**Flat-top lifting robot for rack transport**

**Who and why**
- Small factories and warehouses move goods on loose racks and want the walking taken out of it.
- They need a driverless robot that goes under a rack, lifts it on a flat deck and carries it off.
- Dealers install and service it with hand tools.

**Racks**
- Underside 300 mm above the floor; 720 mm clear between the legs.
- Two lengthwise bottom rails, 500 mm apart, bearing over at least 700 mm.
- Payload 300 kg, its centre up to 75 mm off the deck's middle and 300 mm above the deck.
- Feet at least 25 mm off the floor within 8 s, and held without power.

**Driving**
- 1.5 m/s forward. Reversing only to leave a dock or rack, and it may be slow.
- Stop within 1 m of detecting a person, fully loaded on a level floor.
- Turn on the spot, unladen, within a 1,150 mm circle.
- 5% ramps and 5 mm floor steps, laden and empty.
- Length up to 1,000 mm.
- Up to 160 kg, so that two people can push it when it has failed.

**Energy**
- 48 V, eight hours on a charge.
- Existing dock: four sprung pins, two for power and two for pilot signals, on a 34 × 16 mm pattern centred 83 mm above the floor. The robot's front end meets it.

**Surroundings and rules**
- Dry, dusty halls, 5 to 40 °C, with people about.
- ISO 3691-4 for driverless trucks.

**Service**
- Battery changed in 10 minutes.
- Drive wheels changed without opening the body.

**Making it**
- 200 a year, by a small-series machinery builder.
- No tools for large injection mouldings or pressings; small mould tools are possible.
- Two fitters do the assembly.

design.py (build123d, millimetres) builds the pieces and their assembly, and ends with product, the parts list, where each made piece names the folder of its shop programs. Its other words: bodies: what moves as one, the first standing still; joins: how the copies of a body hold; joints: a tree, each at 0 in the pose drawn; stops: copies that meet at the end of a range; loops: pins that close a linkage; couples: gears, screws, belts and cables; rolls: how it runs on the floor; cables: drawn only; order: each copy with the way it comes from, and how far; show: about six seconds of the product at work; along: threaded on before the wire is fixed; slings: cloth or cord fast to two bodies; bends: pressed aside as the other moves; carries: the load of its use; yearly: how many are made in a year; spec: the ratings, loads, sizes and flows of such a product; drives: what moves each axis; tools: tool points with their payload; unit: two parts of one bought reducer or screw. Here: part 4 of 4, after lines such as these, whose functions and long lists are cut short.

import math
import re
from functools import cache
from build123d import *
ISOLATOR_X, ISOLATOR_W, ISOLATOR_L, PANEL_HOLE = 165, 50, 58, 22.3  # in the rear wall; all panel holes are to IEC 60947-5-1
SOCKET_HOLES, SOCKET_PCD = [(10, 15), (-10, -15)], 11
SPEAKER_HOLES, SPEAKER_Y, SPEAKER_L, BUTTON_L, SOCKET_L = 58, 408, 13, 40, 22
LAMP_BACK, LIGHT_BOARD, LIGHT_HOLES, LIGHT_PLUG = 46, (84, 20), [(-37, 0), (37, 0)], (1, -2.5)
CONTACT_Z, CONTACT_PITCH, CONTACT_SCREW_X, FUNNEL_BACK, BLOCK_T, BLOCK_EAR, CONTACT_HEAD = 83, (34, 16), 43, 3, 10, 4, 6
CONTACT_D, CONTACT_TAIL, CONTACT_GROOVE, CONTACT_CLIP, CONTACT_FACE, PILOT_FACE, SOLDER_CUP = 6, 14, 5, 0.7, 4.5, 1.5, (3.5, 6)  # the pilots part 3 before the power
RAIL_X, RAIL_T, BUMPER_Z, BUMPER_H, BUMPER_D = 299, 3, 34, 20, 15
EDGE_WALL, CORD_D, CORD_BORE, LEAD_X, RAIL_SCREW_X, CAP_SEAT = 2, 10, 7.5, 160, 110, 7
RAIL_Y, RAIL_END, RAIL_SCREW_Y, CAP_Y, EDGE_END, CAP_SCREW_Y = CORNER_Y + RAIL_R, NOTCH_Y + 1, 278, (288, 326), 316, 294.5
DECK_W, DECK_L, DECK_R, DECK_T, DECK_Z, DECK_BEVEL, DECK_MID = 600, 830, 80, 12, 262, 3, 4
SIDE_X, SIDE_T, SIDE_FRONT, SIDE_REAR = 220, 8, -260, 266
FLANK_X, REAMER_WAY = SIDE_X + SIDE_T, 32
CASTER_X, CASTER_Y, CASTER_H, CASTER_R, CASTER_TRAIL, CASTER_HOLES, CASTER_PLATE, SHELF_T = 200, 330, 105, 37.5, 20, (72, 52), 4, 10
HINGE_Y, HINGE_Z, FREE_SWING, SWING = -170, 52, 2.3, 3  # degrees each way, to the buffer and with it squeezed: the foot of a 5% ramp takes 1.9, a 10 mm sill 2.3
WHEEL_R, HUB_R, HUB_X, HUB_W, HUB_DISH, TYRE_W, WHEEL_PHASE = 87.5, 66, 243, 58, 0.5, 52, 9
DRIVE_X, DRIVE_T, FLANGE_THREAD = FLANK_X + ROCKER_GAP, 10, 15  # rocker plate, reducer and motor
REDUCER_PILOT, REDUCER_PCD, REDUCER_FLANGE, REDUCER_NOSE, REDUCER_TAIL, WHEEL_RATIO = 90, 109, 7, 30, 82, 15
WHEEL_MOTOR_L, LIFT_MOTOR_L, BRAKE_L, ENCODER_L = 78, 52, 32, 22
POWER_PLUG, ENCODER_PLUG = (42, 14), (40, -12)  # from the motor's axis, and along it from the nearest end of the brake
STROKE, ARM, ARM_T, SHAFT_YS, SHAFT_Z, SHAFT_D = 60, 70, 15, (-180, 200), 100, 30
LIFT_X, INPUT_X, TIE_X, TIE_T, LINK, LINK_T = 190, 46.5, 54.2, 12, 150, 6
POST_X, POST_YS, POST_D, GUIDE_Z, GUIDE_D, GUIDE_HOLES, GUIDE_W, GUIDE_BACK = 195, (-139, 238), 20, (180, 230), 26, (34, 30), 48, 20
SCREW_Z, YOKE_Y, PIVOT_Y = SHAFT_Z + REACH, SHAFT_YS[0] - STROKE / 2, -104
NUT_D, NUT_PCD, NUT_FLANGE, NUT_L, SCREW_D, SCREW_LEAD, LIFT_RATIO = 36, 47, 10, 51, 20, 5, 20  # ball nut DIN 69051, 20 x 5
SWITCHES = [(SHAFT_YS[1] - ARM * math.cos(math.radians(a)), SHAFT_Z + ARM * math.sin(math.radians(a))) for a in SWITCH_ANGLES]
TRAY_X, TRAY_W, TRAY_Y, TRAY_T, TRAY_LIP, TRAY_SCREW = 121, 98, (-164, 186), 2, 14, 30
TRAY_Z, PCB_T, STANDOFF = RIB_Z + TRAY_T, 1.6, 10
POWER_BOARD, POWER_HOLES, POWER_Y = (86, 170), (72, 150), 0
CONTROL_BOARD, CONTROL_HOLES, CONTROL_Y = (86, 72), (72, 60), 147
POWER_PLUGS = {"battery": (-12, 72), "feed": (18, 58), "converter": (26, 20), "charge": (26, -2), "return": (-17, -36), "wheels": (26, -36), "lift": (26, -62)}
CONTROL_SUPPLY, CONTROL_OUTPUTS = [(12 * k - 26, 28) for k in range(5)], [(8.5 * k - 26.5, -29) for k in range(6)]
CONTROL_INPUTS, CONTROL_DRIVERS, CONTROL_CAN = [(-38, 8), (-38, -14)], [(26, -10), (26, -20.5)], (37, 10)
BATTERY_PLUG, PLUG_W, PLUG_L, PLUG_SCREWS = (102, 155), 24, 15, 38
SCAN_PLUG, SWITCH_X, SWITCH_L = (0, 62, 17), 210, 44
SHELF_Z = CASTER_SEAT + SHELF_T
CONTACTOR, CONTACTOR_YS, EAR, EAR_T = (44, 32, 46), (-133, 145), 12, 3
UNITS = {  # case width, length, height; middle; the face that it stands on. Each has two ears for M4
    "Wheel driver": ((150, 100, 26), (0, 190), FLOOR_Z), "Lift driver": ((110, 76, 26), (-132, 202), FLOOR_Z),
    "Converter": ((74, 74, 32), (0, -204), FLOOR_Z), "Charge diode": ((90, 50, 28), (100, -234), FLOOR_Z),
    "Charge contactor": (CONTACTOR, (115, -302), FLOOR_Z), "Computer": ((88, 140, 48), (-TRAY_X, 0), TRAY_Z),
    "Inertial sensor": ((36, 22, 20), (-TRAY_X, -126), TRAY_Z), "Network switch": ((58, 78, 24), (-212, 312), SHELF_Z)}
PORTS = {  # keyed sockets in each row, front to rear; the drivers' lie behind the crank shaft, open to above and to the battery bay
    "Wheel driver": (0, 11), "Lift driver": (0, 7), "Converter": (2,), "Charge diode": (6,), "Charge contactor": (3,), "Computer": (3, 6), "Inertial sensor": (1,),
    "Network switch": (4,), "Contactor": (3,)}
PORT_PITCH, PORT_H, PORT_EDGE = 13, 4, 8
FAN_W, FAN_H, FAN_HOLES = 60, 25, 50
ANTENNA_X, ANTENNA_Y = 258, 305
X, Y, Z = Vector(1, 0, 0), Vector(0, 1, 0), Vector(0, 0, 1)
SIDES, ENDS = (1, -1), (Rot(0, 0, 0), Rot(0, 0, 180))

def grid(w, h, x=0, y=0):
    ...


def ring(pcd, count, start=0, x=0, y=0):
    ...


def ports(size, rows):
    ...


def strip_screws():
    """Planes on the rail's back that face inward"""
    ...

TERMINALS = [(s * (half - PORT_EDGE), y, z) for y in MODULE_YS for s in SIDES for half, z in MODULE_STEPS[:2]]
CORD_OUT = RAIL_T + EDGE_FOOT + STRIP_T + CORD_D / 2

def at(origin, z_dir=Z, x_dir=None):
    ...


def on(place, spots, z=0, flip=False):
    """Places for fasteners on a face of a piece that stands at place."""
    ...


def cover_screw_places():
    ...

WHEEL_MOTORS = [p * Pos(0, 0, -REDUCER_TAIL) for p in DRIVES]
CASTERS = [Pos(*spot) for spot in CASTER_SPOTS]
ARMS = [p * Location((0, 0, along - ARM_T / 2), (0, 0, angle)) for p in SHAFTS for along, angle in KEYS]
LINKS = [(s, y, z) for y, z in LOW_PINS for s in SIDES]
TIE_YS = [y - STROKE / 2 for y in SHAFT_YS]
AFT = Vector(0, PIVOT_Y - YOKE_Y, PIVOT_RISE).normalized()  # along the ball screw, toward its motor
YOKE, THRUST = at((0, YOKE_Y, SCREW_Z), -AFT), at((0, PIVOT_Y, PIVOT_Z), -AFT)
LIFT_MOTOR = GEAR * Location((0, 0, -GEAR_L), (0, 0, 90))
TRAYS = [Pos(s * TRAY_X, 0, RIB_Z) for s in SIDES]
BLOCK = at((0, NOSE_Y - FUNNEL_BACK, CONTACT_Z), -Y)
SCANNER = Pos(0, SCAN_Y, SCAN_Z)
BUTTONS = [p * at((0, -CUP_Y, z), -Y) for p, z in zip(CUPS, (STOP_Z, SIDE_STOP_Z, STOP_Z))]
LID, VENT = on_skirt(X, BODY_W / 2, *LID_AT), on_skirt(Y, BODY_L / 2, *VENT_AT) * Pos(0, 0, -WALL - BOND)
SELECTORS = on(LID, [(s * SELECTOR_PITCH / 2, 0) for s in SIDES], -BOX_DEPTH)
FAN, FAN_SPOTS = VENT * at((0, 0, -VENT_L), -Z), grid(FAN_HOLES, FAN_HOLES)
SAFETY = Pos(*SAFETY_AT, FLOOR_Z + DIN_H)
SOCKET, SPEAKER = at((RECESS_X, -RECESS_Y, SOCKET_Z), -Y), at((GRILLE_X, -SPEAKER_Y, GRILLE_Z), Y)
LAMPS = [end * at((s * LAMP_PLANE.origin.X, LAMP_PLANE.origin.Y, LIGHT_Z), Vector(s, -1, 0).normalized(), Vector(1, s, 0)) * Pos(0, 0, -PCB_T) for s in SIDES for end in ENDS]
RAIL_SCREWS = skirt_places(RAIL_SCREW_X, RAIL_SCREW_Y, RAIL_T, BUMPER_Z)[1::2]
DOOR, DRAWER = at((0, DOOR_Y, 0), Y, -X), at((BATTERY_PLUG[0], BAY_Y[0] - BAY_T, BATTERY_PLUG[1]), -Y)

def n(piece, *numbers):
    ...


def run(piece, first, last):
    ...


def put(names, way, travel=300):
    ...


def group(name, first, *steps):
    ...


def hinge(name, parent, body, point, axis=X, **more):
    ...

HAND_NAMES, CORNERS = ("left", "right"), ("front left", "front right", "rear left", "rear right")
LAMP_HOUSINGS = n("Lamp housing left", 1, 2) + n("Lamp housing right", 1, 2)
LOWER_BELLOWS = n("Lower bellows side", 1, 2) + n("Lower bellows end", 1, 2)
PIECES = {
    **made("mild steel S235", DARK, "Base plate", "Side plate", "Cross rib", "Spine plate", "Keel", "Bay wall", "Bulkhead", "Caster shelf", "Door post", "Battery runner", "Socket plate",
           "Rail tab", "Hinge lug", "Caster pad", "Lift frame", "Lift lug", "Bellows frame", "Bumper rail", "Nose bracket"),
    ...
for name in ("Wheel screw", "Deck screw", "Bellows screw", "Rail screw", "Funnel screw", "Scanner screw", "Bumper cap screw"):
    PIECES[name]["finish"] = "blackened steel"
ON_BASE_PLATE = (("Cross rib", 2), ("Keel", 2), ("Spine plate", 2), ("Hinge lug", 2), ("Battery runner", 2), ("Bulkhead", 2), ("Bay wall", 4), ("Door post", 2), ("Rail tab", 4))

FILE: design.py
# All welds are MAG fillets, stitched; the glue is a gap-filling structural acrylic on plastics and a contact cement on rubber.
# Every screw and nut in metal gets medium threadlocker; those that touch ABS come with a dry locking patch.
# The bumpers' strip screws only squeeze rubber: they are tightened to 0.3 Nm, about 500 N, half of what their threads in the strip bear.
JOINS = [
    *[[name, "Base plate-1", "weld"] for piece, count in (*ON_BASE_PLATE, ("Side plate", 2)) for name in run(piece, 1, count)],
    *[[rib, name, "weld"] for rib in n("Cross rib", 1, 2) for name in n("Side plate", 1, 2) + n("Spine plate", 1, 2)],
    *[[name, "Cross rib-1", "weld"] for name in n("Hinge lug", 1, 2) + n("Keel", 1, 2)],
    *[[f"{a}-{k}", f"{b}-{k}", how] for k in (1, 2) for a, b, how in (
        ("Bulkhead", "Side plate", "weld"), ("Caster shelf", "Bulkhead", "weld"), ("Caster shelf", "Side plate", "weld"), ("Door post", "Caster shelf", "weld"),
        ("Caster pad", "Rocker", "weld"), ("Tyre", "Hub", "overmould"), ("Axle clip", "Rocker axle", "snap"),
        ("Centre plug", "Hub", "press"), ("Wheel dowel", "Hub", "press"))],
    *[[a, b, "weld"] for a, b in zip(run("Rail tab", 5, 8), n("Bumper rail", 1, 1, 2, 2))],
    *[[f"Bay wall-{k}", f"Caster shelf-{2 - k % 2}", "weld"] for k in range(1, 5)],
    *[["Socket plate-1", name, "weld"] for name in ("Bulkhead-1", "Caster shelf-1")],
    *[[a, b, "press"] for a, b in zip(run("Rocker bush", 1, 4), n("Side plate", 1, 2) + n("Hinge lug", 1, 2))],
    *[[name, "Lift frame-1", "weld"] for name in run("Lift lug", 1, 4)],
    *[[a, b, "press"] for a, b in zip(run("Short bush", 1, 6), n("Spine plate", 1, 2) + n("Tie rod", 1, 2, 1, 2))],
    *[[a, b, "press"] for a, b in zip(run("Long bush", 1, 12), run("Crank arm", 1, 8) + run("Lift lug", 1, 4))],
    *[[f"Guide bush-{k}", f"Guide block-{k}", "press"] for k in range(1, 5)],
    *[[f"Shaft bearing inner-{k}", f"Crank shaft-{(k + 1) // 2}", "press"] for k in range(1, 5)],
    *[[name, "Power tray-1", "press"] for name in run("Stand-off", 1, 6) + run("Clinch nut", 1, 4)],
    *[[name, "Control tray-1", "press"] for name in run("Stand-off", 7, 10) + run("Clinch nut", 5, 8)],
    *[[name, "Cover-1", "glue"] for name in n("Arch liner", 1, 2) + n("Slot rib", 1, 2) + n("Button cup", 1, 2) + LAMP_HOUSINGS
      + ["Tier seat-1", "Side cup-1", "Socket recess-1", "Speaker frame-1", "Switch box-1", "Filter housing-1"]],
    ["Upper tier-1", "Tier seat-1", "glue"], ["Door pad-1", "Battery door-1", "glue"],
    *[[a, b, "glue"] for a, b in zip(run("Diffuser", 1, 4), LAMP_HOUSINGS)],
    *[join for name in run("Magnet", 1, 4) for join in ([name, "Switch box-1", "glue"], ["Service lid-1", name, "magnet"])],
    *[[name, "Filter housing-1", "press"] for name in run("Insert", 1, 8)],
    *[[name, "DIN rail-1", "snap"] for name in ("Safety controller-1", *n("End clamp", 1, 2))],
    *[[name, "Apron-1", "glue"] for name in LOWER_BELLOWS],
    *[[side, end, "glue"] for side in LOWER_BELLOWS[:2] for end in LOWER_BELLOWS[2:]],
]

BODIES = {
    "frame": ["Base plate-1"],
    **{f"{hand} rocker": [f"{p}-{k}" for p in ("Rocker", "Caster pad", "Caster well", "Caster plate", "Rocker axle", "Axle nut", "Axle clip", "Wheel reducer", "Wheel stator", "Wheel brake", "Wheel encoder")]
       + run("Reducer screw", 8 * k - 7, 8 * k) + run("Motor screw", 4 * k - 3, 4 * k) + run("Caster screw", 4 * k - 3, 4 * k) for k, hand in enumerate(HAND_NAMES, 1)},
    **{f"{hand} wheel": [f"{p}-{k}" for p in ("Hub", "Tyre", "Centre plug", "Wheel flange", "Wheel dowel")] + run("Wheel screw", 6 * k - 5, 6 * k) for k, hand in enumerate(HAND_NAMES, 1)},
    **{f"{hand} rotor": [f"Wheel rotor-{k}", f"Wheel sun shaft-{k}"] for k, hand in enumerate(HAND_NAMES, 1)},
    "deck": ["Deck-1", "Lift frame-1", "Bellows frame-1", *run("Deck screw", 1, 6), *run("Bellows screw", 1, 8), *run("Long bush", 9, 12),
             *[name for p in ("Lift lug", "Guide post", "Post screw", "Stop washer", "Stop screw") for name in run(p, 1, 4)]],
    **{f"{end} crank": [f"Crank shaft-{k}", *n("Shaft bearing inner", 2 * k - 1, 2 * k), *[name for p in ("Crank arm", "Key", "Arm set screw", "Long bush") for name in run(p, 4 * k - 3, 4 * k)]]
       for k, end in ((1, "front"), (2, "rear"))},
    **{f"{corner} link": n("Link plate", 2 * k - 1, 2 * k) + n("Link pin", k, k + 4) + n("Clip", k, k + 4) for k, corner in enumerate(CORNERS, 1)},
    **{f"{hand} tie": [f"Tie rod-{k}", *n("Short bush", k + 2, k + 4), f"Link pin-{k + 8}", f"Clip-{k + 8}"] for k, hand in enumerate(HAND_NAMES, 1)},
    "actuator": ["Thrust housing-1", "Thrust shim-1", "Coupling housing-1", "Lift reducer-1", "Lift stator-1", "Lift brake-1", "Lift encoder-1", *n("Thrust bearing outer", 1, 2), *n("Pivot pin", 1, 2),
                 *n("Pin set screw", 3, 4), *run("Actuator screw", 1, 4), *run("Gear screw", 1, 4), *run("Motor screw", 9, 12)],
    "yoke": ["Nut yoke-1", "Ball nut-1", *run("Ball nut screw", 1, 4), *n("Yoke pin", 1, 2), *n("Pin set screw", 1, 2)],
    "screw": ["Ball screw-1", "Locknut-1", "Coupling-1", "Lift output-1", "Stop washer-5", "Stop screw-5", *n("Thrust bearing inner", 1, 2)],
    "lift rotor": ["Lift rotor-1", "Lift sun shaft-1"],
    **{f"{corner} fork": [f"Caster fork-{k}"] for k, corner in enumerate(CORNERS, 1)},
    **{f"{corner} caster": n("Caster wheel", 2 * k - 1, 2 * k) for k, corner in enumerate(CORNERS, 1)},
}

JOINTS = [  # the bought buttons, key and fan move too, inside their own units
    *[hinge(f"{hand} rocker", "frame", f"{hand} rocker", (s * FLANK_X, HINGE_Y, HINGE_Z), range=[-SWING, SWING]) for s, hand in zip(SIDES, HAND_NAMES)],  # the floor moves them
    *[hinge(f"{hand} {part}", f"{hand} rocker", f"{hand} {part}", (s * x, 0, WHEEL_R)) for s, hand in zip(SIDES, HAND_NAMES) for part, x in (("wheel", DRIVE_X), ("rotor", DRIVE_X - REDUCER_TAIL))],
    {"name": "lift", "type": "slide", "on": "frame", "moves": "deck", "at": [POST_X, POST_YS[0], GUIDE_Z[1]], "axis": list(Z), "range": [0, STROKE]},
    *[hinge(f"{end} crank", "frame", f"{end} crank", (0, y, SHAFT_Z), -X) for end, y in zip(("front", "rear"), SHAFT_YS)],
    *[hinge(f"{corner} link", corner.split()[0] + " crank", f"{corner} link", (s * LIFT_X, y, z)) for corner, (s, y, z) in zip(CORNERS, LINKS)],
    *[hinge(f"{hand} tie", "rear crank", f"{hand} tie", (s * INPUT_X, TIE_YS[1], SCREW_Z)) for s, hand in zip(SIDES, HAND_NAMES)],
    hinge("trunnion", "frame", "actuator", THRUST.position),
    {"name": "nut", "type": "slide", "on": "actuator", "moves": "yoke", "at": [0, YOKE_Y, SCREW_Z], "axis": list(AFT)},
    hinge("screw", "actuator", "screw", THRUST.position, -AFT),
    hinge("lift rotor", "actuator", "lift rotor", LIFT_MOTOR.position, -AFT),
    *[hinge(f"{corner} swivel", corner.split()[1] + " rocker" if "front" in corner else "frame", f"{corner} fork", p.position + Z * CASTER_H, Z) for corner, p in zip(CORNERS, CASTERS)],
    *[hinge(f"{corner} caster", f"{corner} fork", f"{corner} caster", p.position + Vector(0, CASTER_TRAIL, CASTER_R)) for corner, p in zip(CORNERS, CASTERS)],
]


def frame_steps():
    yield {"put": ["Base plate-1"]}
    for piece, count in (*ON_BASE_PLATE, ("Caster shelf", 2), ("Socket plate", 1), ("Side plate", 2)):
        yield put(run(piece, 1, count), Z)
    for k, s in enumerate(SIDES, 1):
        yield put([f"Short bush-{k}", *n("Rocker bush", k, k + 2)], s * X, 30)
        yield group(f"stop {k}", f"Stop pin-{k}", put(f"Rocker buffer-{k}", -s * X, 40))
        yield put(f"@stop {k}", s * X, 30)
        yield put([f"Stop nut-{k}", f"Axle washer-{k}"], -s * X, 30)
    yield put("Battery socket-1", -Y, 30)
    yield put(n("Battery socket screw", 1, 2), -Y, 30)
    yield put(["Wheel driver-1", "Lift driver-1", "Converter-1", "Charge diode-1", "Charge contactor-1", "DIN rail-1"], Z)
    yield put(run("Unit screw", 1, 10) + n("DIN rail screw", 1, 2), Z, 40)
    yield group("contacts", "Contact block-1", put(n("Contact", 1, 2) + n("Pilot contact", 1, 2), -Y, 30), put(run("Contact clip", 1, 4), -X, 12))
    yield group("nose", "Nose bracket-1", put(run("Cover pillar", 1, 4), Z, 40), put(run("Pillar screw", 1, 4), -Z, 20),
                put("Funnel-1", -Y, 100), put("@contacts", -Y, 100), put(n("Funnel screw", 1, 2), -Y, 20))
    yield put("@nose", Z)
    yield put(run("Nose screw", 1, 3), Z, 30)
    yield put("Safety controller-1", Z)
    yield put(n("End clamp", 1, 2), Z)


def running_gear_steps():
    for k, s in enumerate(SIDES, 1):
        yield group(f"rocker {k}", f"Rocker-{k}", put(f"Caster pad-{k}", -Z, 30), put(f"Rocker axle-{k}", -s * X, 40), put(f"Axle nut-{k}", s * X, 30),
                    put([f"Wheel {p}-{k}" for p in ("reducer", "flange", "sun shaft")], -s * X, 50), put(run("Reducer screw", 8 * k - 7, 8 * k), -s * X, 30),
                    put([f"Wheel {p}-{k}" for p in ("stator", "rotor", "brake", "encoder")], -s * X, 50), put(run("Motor screw", 4 * k - 3, 4 * k), -s * X, 30))
        yield put(f"@rocker {k}", s * X)
    yield put(n("Axle clip", 1, 2), Z, 50)
    yield put(run("Caster well", 1, 4), -Z, 120)
    for k in range(1, 5):
        yield put([f"Caster plate-{k}", f"Caster fork-{k}", *n("Caster wheel", 2 * k - 1, 2 * k)], -Z, 120)
    yield put(run("Cover tab", 1, 8), Z, 30)
    yield put(run("Caster screw", 1, 16) + run("Tab screw", 1, 8), -Z, 20)

def lift_steps():
    yield put(n("Lift switch", 1, 2), -X, 30)
    yield put(n("Switch nut", 1, 2), -X, 35)
    yield put(n("Switch nut", 3, 4), X, 20)
    for k in range(1, 9):
        yield group(f"arm {k}", f"Crank arm-{k}", put(f"Long bush-{k}", X, 20))
    for shaft in (0, 1):
        steps = []
        for k in (4 * shaft + j for j in (3, 4, 1, 2)):
            out = Plane(ARMS[k - 1]).x_dir
            steps += [put(f"Key-{k}", out, 20), put(f"@arm {k}", X if k % 2 else -X, 200), put(f"Arm set screw-{k}", -out, 20)]
        for k, s in zip((2 * shaft + 1, 2 * shaft + 2), SIDES):
            steps += [put(n("Link plate", 2 * k - 1, 2 * k), Z, 50), put(f"Link pin-{k}", -s * X, 40), put(f"Clip-{k}", Z, 30), put([f"Shaft bearing outer-{k}", f"Shaft bearing inner-{k}"], s * X, 20)]
        yield group(f"crank {shaft}", f"Crank shaft-{shaft + 1}", *steps)
        yield put(f"@crank {shaft}", Z)
        for k, s in zip((2 * shaft + 1, 2 * shaft + 2), SIDES):
            yield group(f"bearing {k}", f"Bearing housing-{k}", put(f"Shim-{k}", -s * X, 20))
            yield put(f"@bearing {k}", s * X, 40)
            yield put(run("Housing screw", 4 * k - 3, 4 * k), s * X, 30)
    yield group("screw", ["Ball screw-1", "Ball nut-1"], put("Nut yoke-1", AFT, 200), put(run("Ball nut screw", 1, 4), -AFT, 30), put("Stop washer-5", -AFT, 20), put("Stop screw-5", -AFT, 30))
    yield group("gear", "Coupling housing-1", put(["Lift reducer-1", "Lift output-1", "Lift sun shaft-1"], AFT, 50), put(run("Gear screw", 1, 4), -AFT, 80))
    yield group("actuator", "Thrust housing-1", put("Thrust shim-1", AFT, 40), *[put([f"Thrust bearing outer-{k}", f"Thrust bearing inner-{k}"], AFT, 40) for k in (1, 2)], put("@screw", -AFT, 80), put("Locknut-1", AFT, 40),
                put("Coupling-1", AFT, 40), put("@gear", AFT, 80), put(run("Actuator screw", 1, 4), -AFT, 45),
                put(["Lift stator-1", "Lift rotor-1", "Lift brake-1", "Lift encoder-1"], AFT, 50), put(run("Motor screw", 9, 12), AFT, 30))
    yield put("@actuator", Z)
    for k, s in enumerate(SIDES, 1):
        yield put(f"Pivot pin-{k}", s * X, 40)
        yield group(f"tie {k}", f"Tie rod-{k}", put(n("Short bush", k + 2, k + 4), X, 20))
        yield put(f"@tie {k}", Z)
        yield put(f"Yoke pin-{k}", s * X, 50)
        yield put(f"Link pin-{k + 8}", s * X, 40)
    yield put(n("Clip", 9, 10), Z, 40)
    yield put(run("Pin set screw", 1, 4), Plane(YOKE).y_dir, 40)
    for k in range(1, 5):  # a setting block holds each post up until its screw is in
        yield group(f"guide {k}", f"Guide block-{k}", put(f"Guide bush-{k}", Z, 60), put(f"Guide post-{k}", Z, 140), put(f"Stop washer-{k}", -Z, 20), put(f"Stop screw-{k}", -Z, 30))
        yield put(f"@guide {k}", Z, 150)
        yield put(run("Guide screw", 4 * k - 3, 4 * k), X if k < 3 else -X, 30)
    yield from electric_steps()
    yield group("lift frame", "Lift frame-1", put(run("Lift lug", 1, 4), -Z, 30), put(run("Long bush", 9, 12), -X, 20))
    yield put("@lift frame", Z)
    for k, s in enumerate(SIDES, 1):
        yield put(n("Link pin", k + 4, k + 6), -s * X, 40)
    yield put(run("Clip", 5, 8), -Y, 15)
    yield put(run("Post screw", 1, 4), Z, 30)


def electric_steps():
    yield group("power tray", "Power tray-1", put(run("Stand-off", 1, 6) + run("Clinch nut", 1, 4), -Z, 20), put(["Power board-1", *n("Contactor", 1, 2)], Z, 60),
                put(run("Board screw", 1, 6) + run("Unit screw", 17, 20), Z, 60))
    yield group("control tray", "Control tray-1", put(run("Stand-off", 7, 10) + run("Clinch nut", 5, 8), -Z, 20), put(["Control board-1", "Computer-1", "Inertial sensor-1"], Z, 60),
                put(run("Board screw", 7, 10) + run("Unit screw", 13, 16), Z, 60))
    yield put("@power tray", Z)
    yield put("@control tray", Z)
    yield put(run("Tray screw", 1, 8), Z, 30)
    yield put("Network switch-1", Y, 150)
    yield put(n("Antenna", 1, 2), Z)
    yield put("Battery strap-1", Z)
    yield put(n("Strap screw", 1, 2) + n("Unit screw", 11, 12), Z)
    yield put(run("Cable bridge", 1, 3), Z)
    for k, s in enumerate(SIDES):
        yield put(run("Bridge screw", 3 * k + 1, 3 * k + 3), -s * X, 20)


def cover_steps():
    left, rear = Plane(LID).z_dir, Plane(VENT).z_dir
    yield group("switches", "Switch box-1", put([*run("Magnet", 1, 4), "Key switch-1", "Release switch-1"], left, 80), put(n("Panel nut", 4, 5), -left, 45))
    yield group("vent", "Filter housing-1", put(run("Insert", 1, 4), rear, 20), put(run("Insert", 5, 8), -rear, 20),
                put("Fan-1", -rear, 20), put("Fan guard-1", -rear, 20), put(run("Fan screw", 1, 4), -rear, 40))
    steps = [put(["Arch liner-1", "Side cup-1"], -X, 80), put("Arch liner-2", X, 80), put(["Button cup-1", "Socket recess-1", "Speaker frame-1"], Y, 30), put("Button cup-2", -Y, 30),
             put("@switches", -left, 30), put("@vent", -rear, 30), put("Speaker-1", Y, 30), put(run("Speaker screw", 1, 4), Y, 20),
             put(["Stop switch-1", "Stop button-1"], -Y, 80), put(["Stop switch-2", "Stop button-2"], X, 80), put("Isolator-1", -Y, 40), put(n("Panel nut", 1, 3), Y, 45), put("Panel nut-2", -X, 45)]
    lamps = []
    for k, (housing, lamp) in enumerate(zip(LAMP_HOUSINGS, LAMPS), 1):
        out = Plane(lamp).z_dir
        lamps += [put(housing, -out, 15), put(f"Diffuser-{k}", out, 30), put(f"Light board-{k}", -out, 15), put(n("Light screw", 2 * k - 1, 2 * k), -out, 15)]
    yield group("cover", "Cover-1", put("Tier seat-1", -Z, 200), put(n("Slot rib", 1, 2), -Z, 200), *lamps, *steps, put("Upper tier-1", Z, 60))
    yield put("@cover", Z)
    for k, place in enumerate(cover_screw_places(), 1):
        yield put(f"Cover screw-{k}", Plane(place).z_dir, 20)
    yield put(run("Cover screw", 9, 12), Z, 20)
    yield put(["Scanner-1", "Scanner window-1", "Scanner display-1", "Scanner foot-1"], Z, 100)
    yield put(n("Scanner screw", 1, 2), Z, 60)
    yield put("Service socket-1", -Y, 100)
    yield put(n("Socket screw", 1, 2), -Y, 20)
    yield put("Service lid-1", left, 20)
    yield put("Filter mat-1", rear, 30)
    yield put("Filter grille-1", rear, 20)
    yield put(run("Grille screw", 1, 4), rear, 20)
    for k, s in enumerate(SIDES, 1):
        yield group(f"edge {k}", f"Clamp strip-{k}", {"put": [f"Bumper edge-{k}"], "along": f"Clamp strip-{k}"}, {"put": [f"Bumper switch-{k}"], "along": f"Bumper edge-{k}"})
        screws = [put(f"Strip screw-{j}", s * plane.z_dir, 20) for j, plane in enumerate(strip_screws(), 9 * k - 8)]
        yield group(f"rail {k}", f"Bumper rail-{k}", put(n("Rail tab", 2 * k + 3, 2 * k + 4), s * Y, 20), put(f"Grommet-{k}", s * Y, 20), put(f"@edge {k}", -s * Y, 200), *screws)
        yield put(f"@rail {k}", -s * Y, 200)
        yield put(n("Rail foot screw", 2 * k - 1, 2 * k), -Z, 20)
        for j in (2 * k - 1, 2 * k):
            yield put(f"Rail screw-{j}", Plane(RAIL_SCREWS[j - 1]).z_dir, 20)
        for j, t in ((k, s), (k + 2, -s)):
            yield put(f"Bumper cap-{j}", t * X, 30)
            yield put(f"Bumper cap screw-{j}", t * X, 30)
        yield group(f"wheel {k}", f"Hub-{k}", put(f"Tyre-{k}", s * X, 70), put(f"Centre plug-{k}", s * X, 60), put(f"Wheel dowel-{k}", -s * X, 60))
        yield put(f"@wheel {k}", s * X, 80)
        yield put(run("Wheel screw", 6 * k - 5, 6 * k), s * X, 60)
    yield group("apron", "Apron-1", *[put(name, -Z, 30) for name in LOWER_BELLOWS])
    yield put("@apron", Z, 100)
    yield group("bellows", "Bellows frame-1", put("Upper bellows-1", -Z, 30))  # the cloth flange is tucked through the frame
    yield put("@bellows", Z, 100)
    yield put("Clamp ring-1", Z, 50)
    yield put(run("Apron screw", 1, 8) + run("Ring screw", 1, 6), Z, 40)
    yield put("Deck-1", Z, 50)
    yield put(run("Deck screw", 1, 6) + run("Bellows screw", 1, 8), Z, 30)
    yield put("Battery-1", Y, 200)
    yield group("door", "Battery door-1", put("Door pad-1", -Y, 20))
    yield put("@door", Y, 50)
    yield put(run("Door screw", 1, 4), Y, 20)


# ================================================================ Harness
def port(name, k, copy=0):
    """Plug number k of a cased unit; like all cable ends, its z points away from what it plugs into."""
    size, middle, face = UNITS.get(name, (CONTACTOR, (TRAY_X, CONTACTOR_YS[copy]), TRAY_Z))
    return Pos(*middle, face + size[2] + PORT_H) * Pos(*ports(size, PORTS[name])[k])


def safety(k):
    return SAFETY * Pos(TERMINALS[k]) * Pos(0, 0, PORT_H)


def power(name, pole=0.5):
    """A plug of the power board: pole 0 is minus, 1 is plus, and a two-core cable ends between them."""
    return TRAYS[0] * Pos(*POWER_PLUGS[name], STANDOFF + PCB_T) * Pos(-7.2 * pole, POWER_Y)


def control(spot):
    return TRAYS[1] * Pos(spot[0], spot[1] + CONTROL_Y, STANDOFF + PCB_T)


def battery(k):
    return DRAWER * Pos(*grid(PORT_PITCH, PORT_PITCH)[k], PLUG_L)


def scanner(k):
    return SCANNER * Pos(k * PORT_PITCH, 0) * at(SCAN_PLUG, Y)


def motor_plugs(place, length):
    return place * at((POWER_PLUG[0], 0, POWER_PLUG[1] - length), X), place * at((ENCODER_PLUG[0], 0, ENCODER_PLUG[1] - length - BRAKE_L), X)


def behind(place, depth, spot=(0, 0)):
    return on(place, [spot], -depth, True)[0]


def selector(k, side):
    return SELECTORS[k] * at((side * 3.5, 8, 8 - BUTTON_L), Y)


def isolator(k):
    """Terminals 0 and 1 are the pack's pole, 2 and 3 the chargers', and 4 is the auxiliary contact."""
    return behind(BUTTONS[2], ISOLATOR_L, [*grid(ISOLATOR_W / 2, ISOLATOR_W / 2), (0, 0)][k])


def cable(d, colour, start, end, route, loop=None, to="frame"):
    """A lead tied to the frame. Each move of the route goes to the coordinates given, or else to the end's.
    With a loop, the end is a tie, from which a free arch leads to that plug on the swinging actuator. To a rocker, the last run hangs free."""
    radius, goal = 3.5 * d, (end * Pos(0, 0, 4 * d)).position
    corners = [start.position]
    for move in route.split():
        given = dict(re.findall(r"([xyz])([-.\d]*)", move))
        corners.append(Vector([float(given[axis] or new) if axis in given else old for axis, old, new in zip("xyz", corners[-1], goal)]))
    corners[-1:] = [goal, end.position] if (goal - corners[-2]).cross(Plane(end).z_dir).length > d else [end.position]
    ways = [(b - a).normalized() for a, b in zip(corners, corners[1:])]
    through = [("frame", corners[0], ways[0])]
    for corner, a, b in zip(corners[1:], ways, ways[1:]):
        leg = radius * math.tan(math.radians(a.get_angle(b) / 2))
        through += [("frame", corner - a * leg, a), ("frame", corner + b * leg, b)]
    through.append((to, corners[-1], ways[-1]))
    if loop:
        through.append(("actuator", loop.position, -Z))
    return {"d": d, "finish": f"{colour} rubber", "through": [[body, list(point), list(way)] for body, point, way in through]}


LEFT_PLUGS, RIGHT_PLUGS = [motor_plugs(place, WHEEL_MOTOR_L) for place in WHEEL_MOTORS]
LIFT_PLUGS = motor_plugs(LIFT_MOTOR, LIFT_MOTOR_L)
LIFT_TIES = [at((8 - SIDE_X, y, GUIDE_Z[0]), -Z) for y in (95, 168)]
TAILS = [behind(BLOCK, CONTACT_TAIL + CONTACT_HEAD - BLOCK_T, spot) for spot in grid(*CONTACT_PITCH)]
CHANNELS = [plugs[1] * Pos(s * 4, 0) for plugs in (LEFT_PLUGS, RIGHT_PLUGS) for s in SIDES]
POLES = ring(SOCKET_PCD, 3, 60)
CORDS = [at((LEAD_X, -s * (RAIL_Y + CORD_OUT - CORD_D / 2), BUMPER_Z), s * Y) for s in SIDES]
LIGHTS = [behind(place, 0, LIGHT_PLUG) for place in LAMPS]
END_SWITCHES = [at((-SWITCH_X - SWITCH_L, y, z), -X) for y, z in SWITCHES]

CABLES = [
    # 48 V
    cable(5, "red", battery(0), isolator(1), "y212 x y300 y316z y"),
    cable(5, "red", isolator(0), power("battery", 1), "y180 y164z190 y x z"),
    cable(5, "black", battery(2), power("battery", 0), "y204 y180z184 x148 y x z"),
    cable(5, "red", power("feed", 0), port("Contactor", 2, 1), "z180 x168z208 y100 xy z"),
    cable(5, "red", port("Contactor", 0, 1), port("Contactor", 2), "z212 xy112 y z"),
    cable(5, "red", port("Contactor", 0), power("return", 0), "z208 y-104 x72y-68 xy z"),
    cable(5, "red", power("wheels", 1), port("Wheel driver", 9), "z184 y44 x116z208 x28 y z100 xz76 z"),
    cable(5, "black", power("wheels", 0), port("Wheel driver", 8), "z184 y52 y68z168 y188 x124z192 x20 y z96 xz76 z"),
    cable(6, "black", power("lift"), port("Lift driver", 6), "z206 y32 x y z"),
    cable(5, "black", power("converter"), port("Converter", 1), "z178 y-28 x72 y-56z150 y xz84 z"),
    cable(4, "grey", battery(1), selector(0, -1), "y216 x216 y116 z210 x236z230 y z194 xz178 z"),
    # Charging
    cable(4, "red", TAILS[1], port("Charge contactor", 2), "y z106 x z"),
    cable(4, "red", port("Charge contactor", 0), port("Charge diode", 5), "z98 xy-280 y z"),
    cable(4, "black", TAILS[3], port("Charge diode", 4), "y x4z94 x z"),
    cable(4, "red", behind(SOCKET, SOCKET_L, POLES[0]), port("Charge diode", 3), "y-312 x80y-280 xy z"),
    cable(4, "black", behind(SOCKET, SOCKET_L, POLES[1]), port("Charge diode", 2), "y-336 x68z114 y-304 xz90 y z"),
    cable(4, "red", port("Charge diode", 1), isolator(3), "z82 x48y-220 z118 x68z138 y220 y240z118 x y268z y"),
    cable(4, "red", isolator(2), power("charge", 1), "y324 x160y308 y132 y104z202 y80z178 x120 y16 xy z"),
    cable(4, "black", port("Charge diode", 0), power("charge", 0), "z78 y-92 x176 z174 y-32 xy z"),
    # Motors with their brakes, and encoders
    cable(7, "orange", port("Wheel driver", 10), LEFT_PLUGS[0], "z124 y192 xy172 y148 y112z y", to="left rocker"),
    cable(7, "orange", port("Wheel driver", 0), RIGHT_PLUGS[0], "z124 y192 xy172 y148 y112z y", to="right rocker"),
    cable(6, "orange", port("Lift driver", 1), LIFT_TIES[0], "z102 y200z134 x y164 y148z150 y z", LIFT_PLUGS[0]),
    cable(5, "green", port("Wheel driver", 6), CHANNELS[1], "z134 y180 z102 y160z y120 xy104 y", to="left rocker"),
    cable(5, "green", port("Wheel driver", 4), CHANNELS[2], "z134 y180 z102 y160z y120 xy104 y", to="right rocker"),
    cable(4, "green", safety(17), CHANNELS[0], "z150 x-100z170 y-180 x-68z138 y108 x-20z x y", to="left rocker"),
    cable(4, "green", safety(19), CHANNELS[3], "z150 y-144 x-176 y108 z110 x-48 xz y", to="right rocker"),
    cable(5, "green", port("Lift driver", 0), LIFT_TIES[1], "z152 y x z", LIFT_PLUGS[1]),
    # 24 V
    cable(5, "grey", port("Converter", 0), control(CONTROL_SUPPLY[0]), "z78 x-40z110 z210 y28 x-100 y xz z"),
    cable(4, "grey", control(CONTROL_SUPPLY[1]), port("Computer", 5), "z172 y140 x-166 z208 x y z"),
    cable(4, "grey", control(CONTROL_SUPPLY[2]), scanner(0), "z174 y140z210 y20 x-48 y-280 x z y"),
    cable(4, "grey", control(CONTROL_SUPPLY[4]), safety(3), "z222 y40 y12z194 y-264 xz158 y-288 yz142 z"),
    cable(4, "grey", control(CONTROL_DRIVERS[0]), port("Wheel driver", 3), "z176 x-76y156 y172 y192z196 x y z"),
    cable(4, "grey", control(CONTROL_DRIVERS[1]), port("Lift driver", 2), "z176 y xz128 z"),
    cable(4, "grey", port("Wheel driver", 1), selector(1, 1), "z78 x-72y212 y108 x216 z198 y32 x232y16 y xz178 z"),
    cable(4, "grey", control(CONTROL_SUPPLY[3]), port("Network switch", 2), "z172 y252 x-176 xy z"),
    cable(4, "grey", control(CONTROL_OUTPUTS[3]), LIGHTS[0], "z184 y104z200 y44 y20z204 y0 x48 x72z200 x216 y-40z y-336 xy"),
    cable(4, "grey", control(CONTROL_OUTPUTS[0]), LIGHTS[1], "z196 y288 x-196 x-232z y352 xy"),
    cable(4, "grey", control(CONTROL_OUTPUTS[1]), LIGHTS[2], "z186 y76 z218 y-120 z y x"),
    cable(4, "grey", control(CONTROL_OUTPUTS[2]), LIGHTS[3], "z182 x-92y156 y208 x-72z202 x216 z y336 xy"),
    cable(4, "grey", control(CONTROL_OUTPUTS[4]), FAN * at((FAN_W / 2, 15, FAN_H - 5), X), "z186 x-156y160 y x-216 z x"),
    cable(4, "grey", control(CONTROL_OUTPUTS[5]), SPEAKER * at((16, 0, SPEAKER_L - 1), X), "z194 y-296 yz x"),
    cable(4, "grey", control(CONTROL_INPUTS[0]), END_SWITCHES[0], "z180 x-236 z56 yz36 x-276 z x"),
    cable(4, "grey", control(CONTROL_INPUTS[1]), END_SWITCHES[1], "z180 y100 x-204 x-240y x-276 z x"),
    # Stop circuit
    cable(4, "yellow", safety(1), behind(BUTTONS[0], BUTTON_L), "z x y"),
    cable(4, "yellow", safety(14), behind(BUTTONS[1], BUTTON_L), "z142 y-116 z202 x168 z y196 x152y212 y x"),
    cable(4, "yellow", safety(9), selector(0, 1), "z186 x-60y-276 x y z"),
    cable(4, "yellow", safety(7), isolator(4), "z150 x-72y-216 y216 y244z122 x128 xz y"),
    cable(4, "yellow", safety(11), selector(1, -1), "z166 y-300 x y z"),
    cable(4, "yellow", safety(4), CORDS[0], "z130 x140 z y-380 xy-400 y"),
    cable(4, "yellow", safety(6), CORDS[1], "z138 x-128z158 y-124 z218 y132 x z178 y320 z122 y384 z y"),
    cable(4, "yellow", safety(0), scanner(1), "z146 y-272z x y"),
    cable(4, "yellow", safety(13), port("Contactor", 1), "z158 y-192 z202 x y z"),
    cable(4, "yellow", safety(15), port("Contactor", 1, 1), "z162 y-120 z218 y x z"),
    cable(4, "yellow", safety(8), port("Charge contactor", 1), "z126 x-40y-280 x yz94 z"),
    cable(4, "yellow", safety(18), port("Wheel driver", 7), "z142 x-120y-184 x-64 y236 z118 x-36z90 x-20 x0y256 xy z"),
    cable(4, "yellow", safety(10), port("Lift driver", 5), "z158 y-156 x-176y-128 y112 z126 x y z"),
    cable(2, "white", safety(5), behind(SOCKET, SOCKET_L, POLES[2]), "z138 x-24y-336 x68 z x y"),
    # Data
    cable(4, "purple", port("Computer", 8), control(CONTROL_CAN), "z208 x-52 y x z"),
    cable(4, "purple", port("Computer", 4), port("Lift driver", 3), "z206 x-104 y160 y204z162 y xz134 z"),
    cable(4, "purple", port("Lift driver", 4), port("Wheel driver", 2), "z92 x-100y252 x-60 xy z"),
    cable(4, "purple", port("Wheel driver", 5), battery(3), "z116 x20y252 x56 xy212 z y"),
    cable(5, "blue", port("Network switch", 3), safety(2), "z166 x-164y252 y92 x-216 y x z"),
    cable(5, "blue", port("Computer", 3), port("Network switch", 1), "z212 y92 y112z192 y x z"),
    cable(5, "blue", port("Network switch", 0), scanner(-1), "z210 y-272 x-108 x-44z146 xz y"),
    cable(4, "black", port("Computer", 0), port("Inertial sensor", 0), "z208 x-166 y x z"),
    cable(2, "white", port("Computer", 1), TAILS[2], "z206 x-36 y-238 z x y"),
    cable(2, "white", port("Computer", 2), TAILS[0], "z206 x-48y-124 y-280 z134 x y-324z y"),
    cable(3, "black", port("Computer", 7), at((ANTENNA_X, ANTENNA_Y - 9, SHELF_Z + 7), -Y), "z198 x-76y36z202 x168 z158 y268 z x y"),
    cable(3, "black", port("Computer", 6), at((-ANTENNA_X, ANTENNA_Y - 9, SHELF_Z + 7), -Y), "z202 y172 x-216 z166 y260 xz y"),
]

product = {
    "name": "Flat-top lifting autonomous mobile robot, 300 kg",
    "yearly": 200,
    "pieces": PIECES,
    "bodies": BODIES,
    "joins": JOINS,
    "joints": JOINTS,
    "loops": [
        *[{"between": [f"{corner} link", "deck"], "at": [s * LIFT_X, y, z + LINK], "axis": list(X)} for corner, (s, y, z) in zip(CORNERS, LINKS)],
        *[{"between": [f"{hand} tie", "yoke"], "at": [s * (TIE_X + TIE_T / 2), YOKE_Y, SCREW_Z], "axis": list(X)} for s, hand in zip(SIDES, HAND_NAMES)],
        {"between": ["yoke", "front crank"], "at": [INPUT_X, YOKE_Y, SCREW_Z], "axis": list(X)}],
    "couples": [
        *[{"follows": f"{hand} rotor", "drive": f"{hand} wheel", "ratio": WHEEL_RATIO, "between": [f"Wheel sun shaft-{k}", f"Wheel flange-{k}"], "unit": True} for k, hand in enumerate(HAND_NAMES, 1)],
        {"follows": "screw", "drive": "nut", "ratio": 360 / SCREW_LEAD, "between": ["Ball screw-1", "Ball nut-1"], "unit": True},
        {"follows": "lift rotor", "drive": "screw", "ratio": LIFT_RATIO, "between": ["Lift sun shaft-1", "Lift output-1"], "unit": True}],
    "stops": [  # the lift's switches are set to trip 0.5 short of these, and its driver creeps the rest at a low current; if a switch fails, the encoder's count ends the stroke
        {"joint": "lift", "at": 0, "between": ["Lift frame-1", "Guide bush-1"]}, {"joint": "lift", "at": STROKE, "between": ["Stop washer-1", "Guide block-1"]},
        *[{"joint": f"{hand} rocker", "at": s * SWING, "between": [f"Rocker-{k}", f"Rocker buffer-{k}"]} for k, hand in enumerate(HAND_NAMES, 1) for s in SIDES]],
    "bends": [[f"Rocker buffer-{k}", f"Rocker-{k}"] for k in (1, 2)],
    "slings": [["Upper bellows-1", "frame", "deck"]],  # cloth, clamped to apron and deck, which unfolds between them
    # It also steers and turns on the spot, by the difference of the wheels' speeds
    "rolls": {"along": list(-Y), "wheels": [*[[f"{hand} wheel", f"Tyre-{k}"] for k, hand in enumerate(HAND_NAMES, 1)],
                                           *[[f"{corner} caster", *n("Caster wheel", 2 * k - 1, 2 * k)] for k, corner in enumerate(CORNERS, 1)]]},
    # Wheels: 1.27 Nm x 15 x 0.9 = 17 Nm; 1.5 m/s is 982 deg/s, or 2,460 rpm at the motor.
    # Lift: the nut travels as far as the deck; 3,000 rpm / 20 x 5 mm = 12.5 mm/s. The driver limits the motor to a part of the 13 kN that it could give.
    "drives": [
        *[{"joint": f"{hand} wheel", "by": [f"Wheel stator-{k}", f"Wheel rotor-{k}"], "rated": 17, "peak": 50, "speed": 982, "brake": True} for k, hand in enumerate(HAND_NAMES, 1)],
        {"joint": "lift", "by": ["Lift stator-1", "Lift rotor-1"], "rated": 5000, "peak": 7000, "speed": 12, "brake": True}],
    "tools": [{"on": "Deck-1", "at": [0, 0, DECK_Z + DECK_T], "payload_kg": 300}],
    "carries": [{"on": ["Deck-1"], "newtons": 2943}],
    # Rails
    #   48 V battery: 30 Ah pack, 30 A and 60 A for 3 s, by its own 60 A fuse, the drawer connector, the first pole of the isolator in the rear wall and two 6 mm2 cores to the power board.
    #     The key switch wakes its output.
    #   48 V drives: fuse F1 30 A and both contactors in series, 6 mm2; then the wheel driver, 21 A at full speed, and by F3 10 A and 2 x 1 mm2 the lift driver, 5 A.
    #     The lift runs only at rest.
    #   48 V charge: the dock's contacts, by the charge contactor, and the service socket feed the two inputs of the diode module, then the isolator's second pole and F4 25 A; all 4 mm2.
    #     The diodes keep both inlets dead. The contactor closes only while the pilot contacts confirm the dock, the key is on and the isolator shut.
    #     With the isolator open, neither pack, dock nor socket reaches the power board.
    #   24 V: converter 8 A behind F2 5 A, ahead of the contactors, to the control board. Its F1 3 A: 2.4 A for computer, scanner, safety controller with three coils, switch and outputs.
    #     Its F2 3 A: 1.3 A for both drivers' logic, the encoders and the three brakes, so that odometry and CAN live through a stop.
    #   3.3 V: the control board's regulator, 0.5 A. 5 V: the computer's USB, 0.1 A, for the inertial sensor.
    # Motors, brakes, encoders; their leads are fixed at the motors and plug in at the far end
    #   Wheel motors (11 A, 33 A peak) and their 24 V brakes: the wheel driver's two axes and brake outputs, one orange cable each.
    #   Wheel encoders: one green cable each to the wheel driver, and one from the second channel to the safety controller.
    #   Lift motor (6 A, 18 A peak), brake and absolute encoder: the lift driver, by an orange and a green cable that arch over to the actuator.
    #   The release switch behind the service lid puts 24 V on both wheel brakes, by the driver's release input, so that the robot can be pushed.
    #     With a flat pack, a charger or spare pack at the service socket feeds the converter.
    # Stop circuit, yellow, two channels in each cable
    #   Both stop buttons, both bumper cords, the scanner's outputs, the release switch, the service socket's third pole,
    #   the isolator's auxiliary contact and the key switch's off and reset are inputs of the safety controller.
    #   It halts the lift at once and has the wheel driver brake to rest (stop category 1); 0.8 s later it drops STO and both contactors, and the brakes hold.
    #   It works all three contactors and reads their mirror contacts, and picks the scanner's field by the wheels' speed and the computer's request.
    #   Backward, where only the bumper guards, it stops the robot above 0.1 m/s.
    # Others
    #   Grey, both poles in each: control board outputs 1 to 4 lights, 5 fan, 6 speaker; its two inputs, the lift switches.
    #   Purple: CAN from the computer to control board, lift driver, wheel driver and battery. Blue: Ethernet to scanner and safety controller. White: the pilots of dock and socket.
    "cables": CABLES,
    "order": [*frame_steps(), *running_gear_steps(), *lift_steps(), *cover_steps()],  # the wheels' leads go in with the rockers, the rest after the bridges; the cover's plug in through its hatch and the battery bay
    "show": [{"light": True, "seconds": 0.3}, {"move": {"roll": 500}, "seconds": 1.5}, {"move": {"lift": STROKE}, "seconds": 1.5}, {"move": {"roll": 1000}, "seconds": 1.5}, {"move": {"lift": 0}, "seconds": 1.5}],
    "spec": {"size": [637, 871, DECK_Z + DECK_T], "grams": 130000,
             "volts": 48, "run_hours": 8},
}
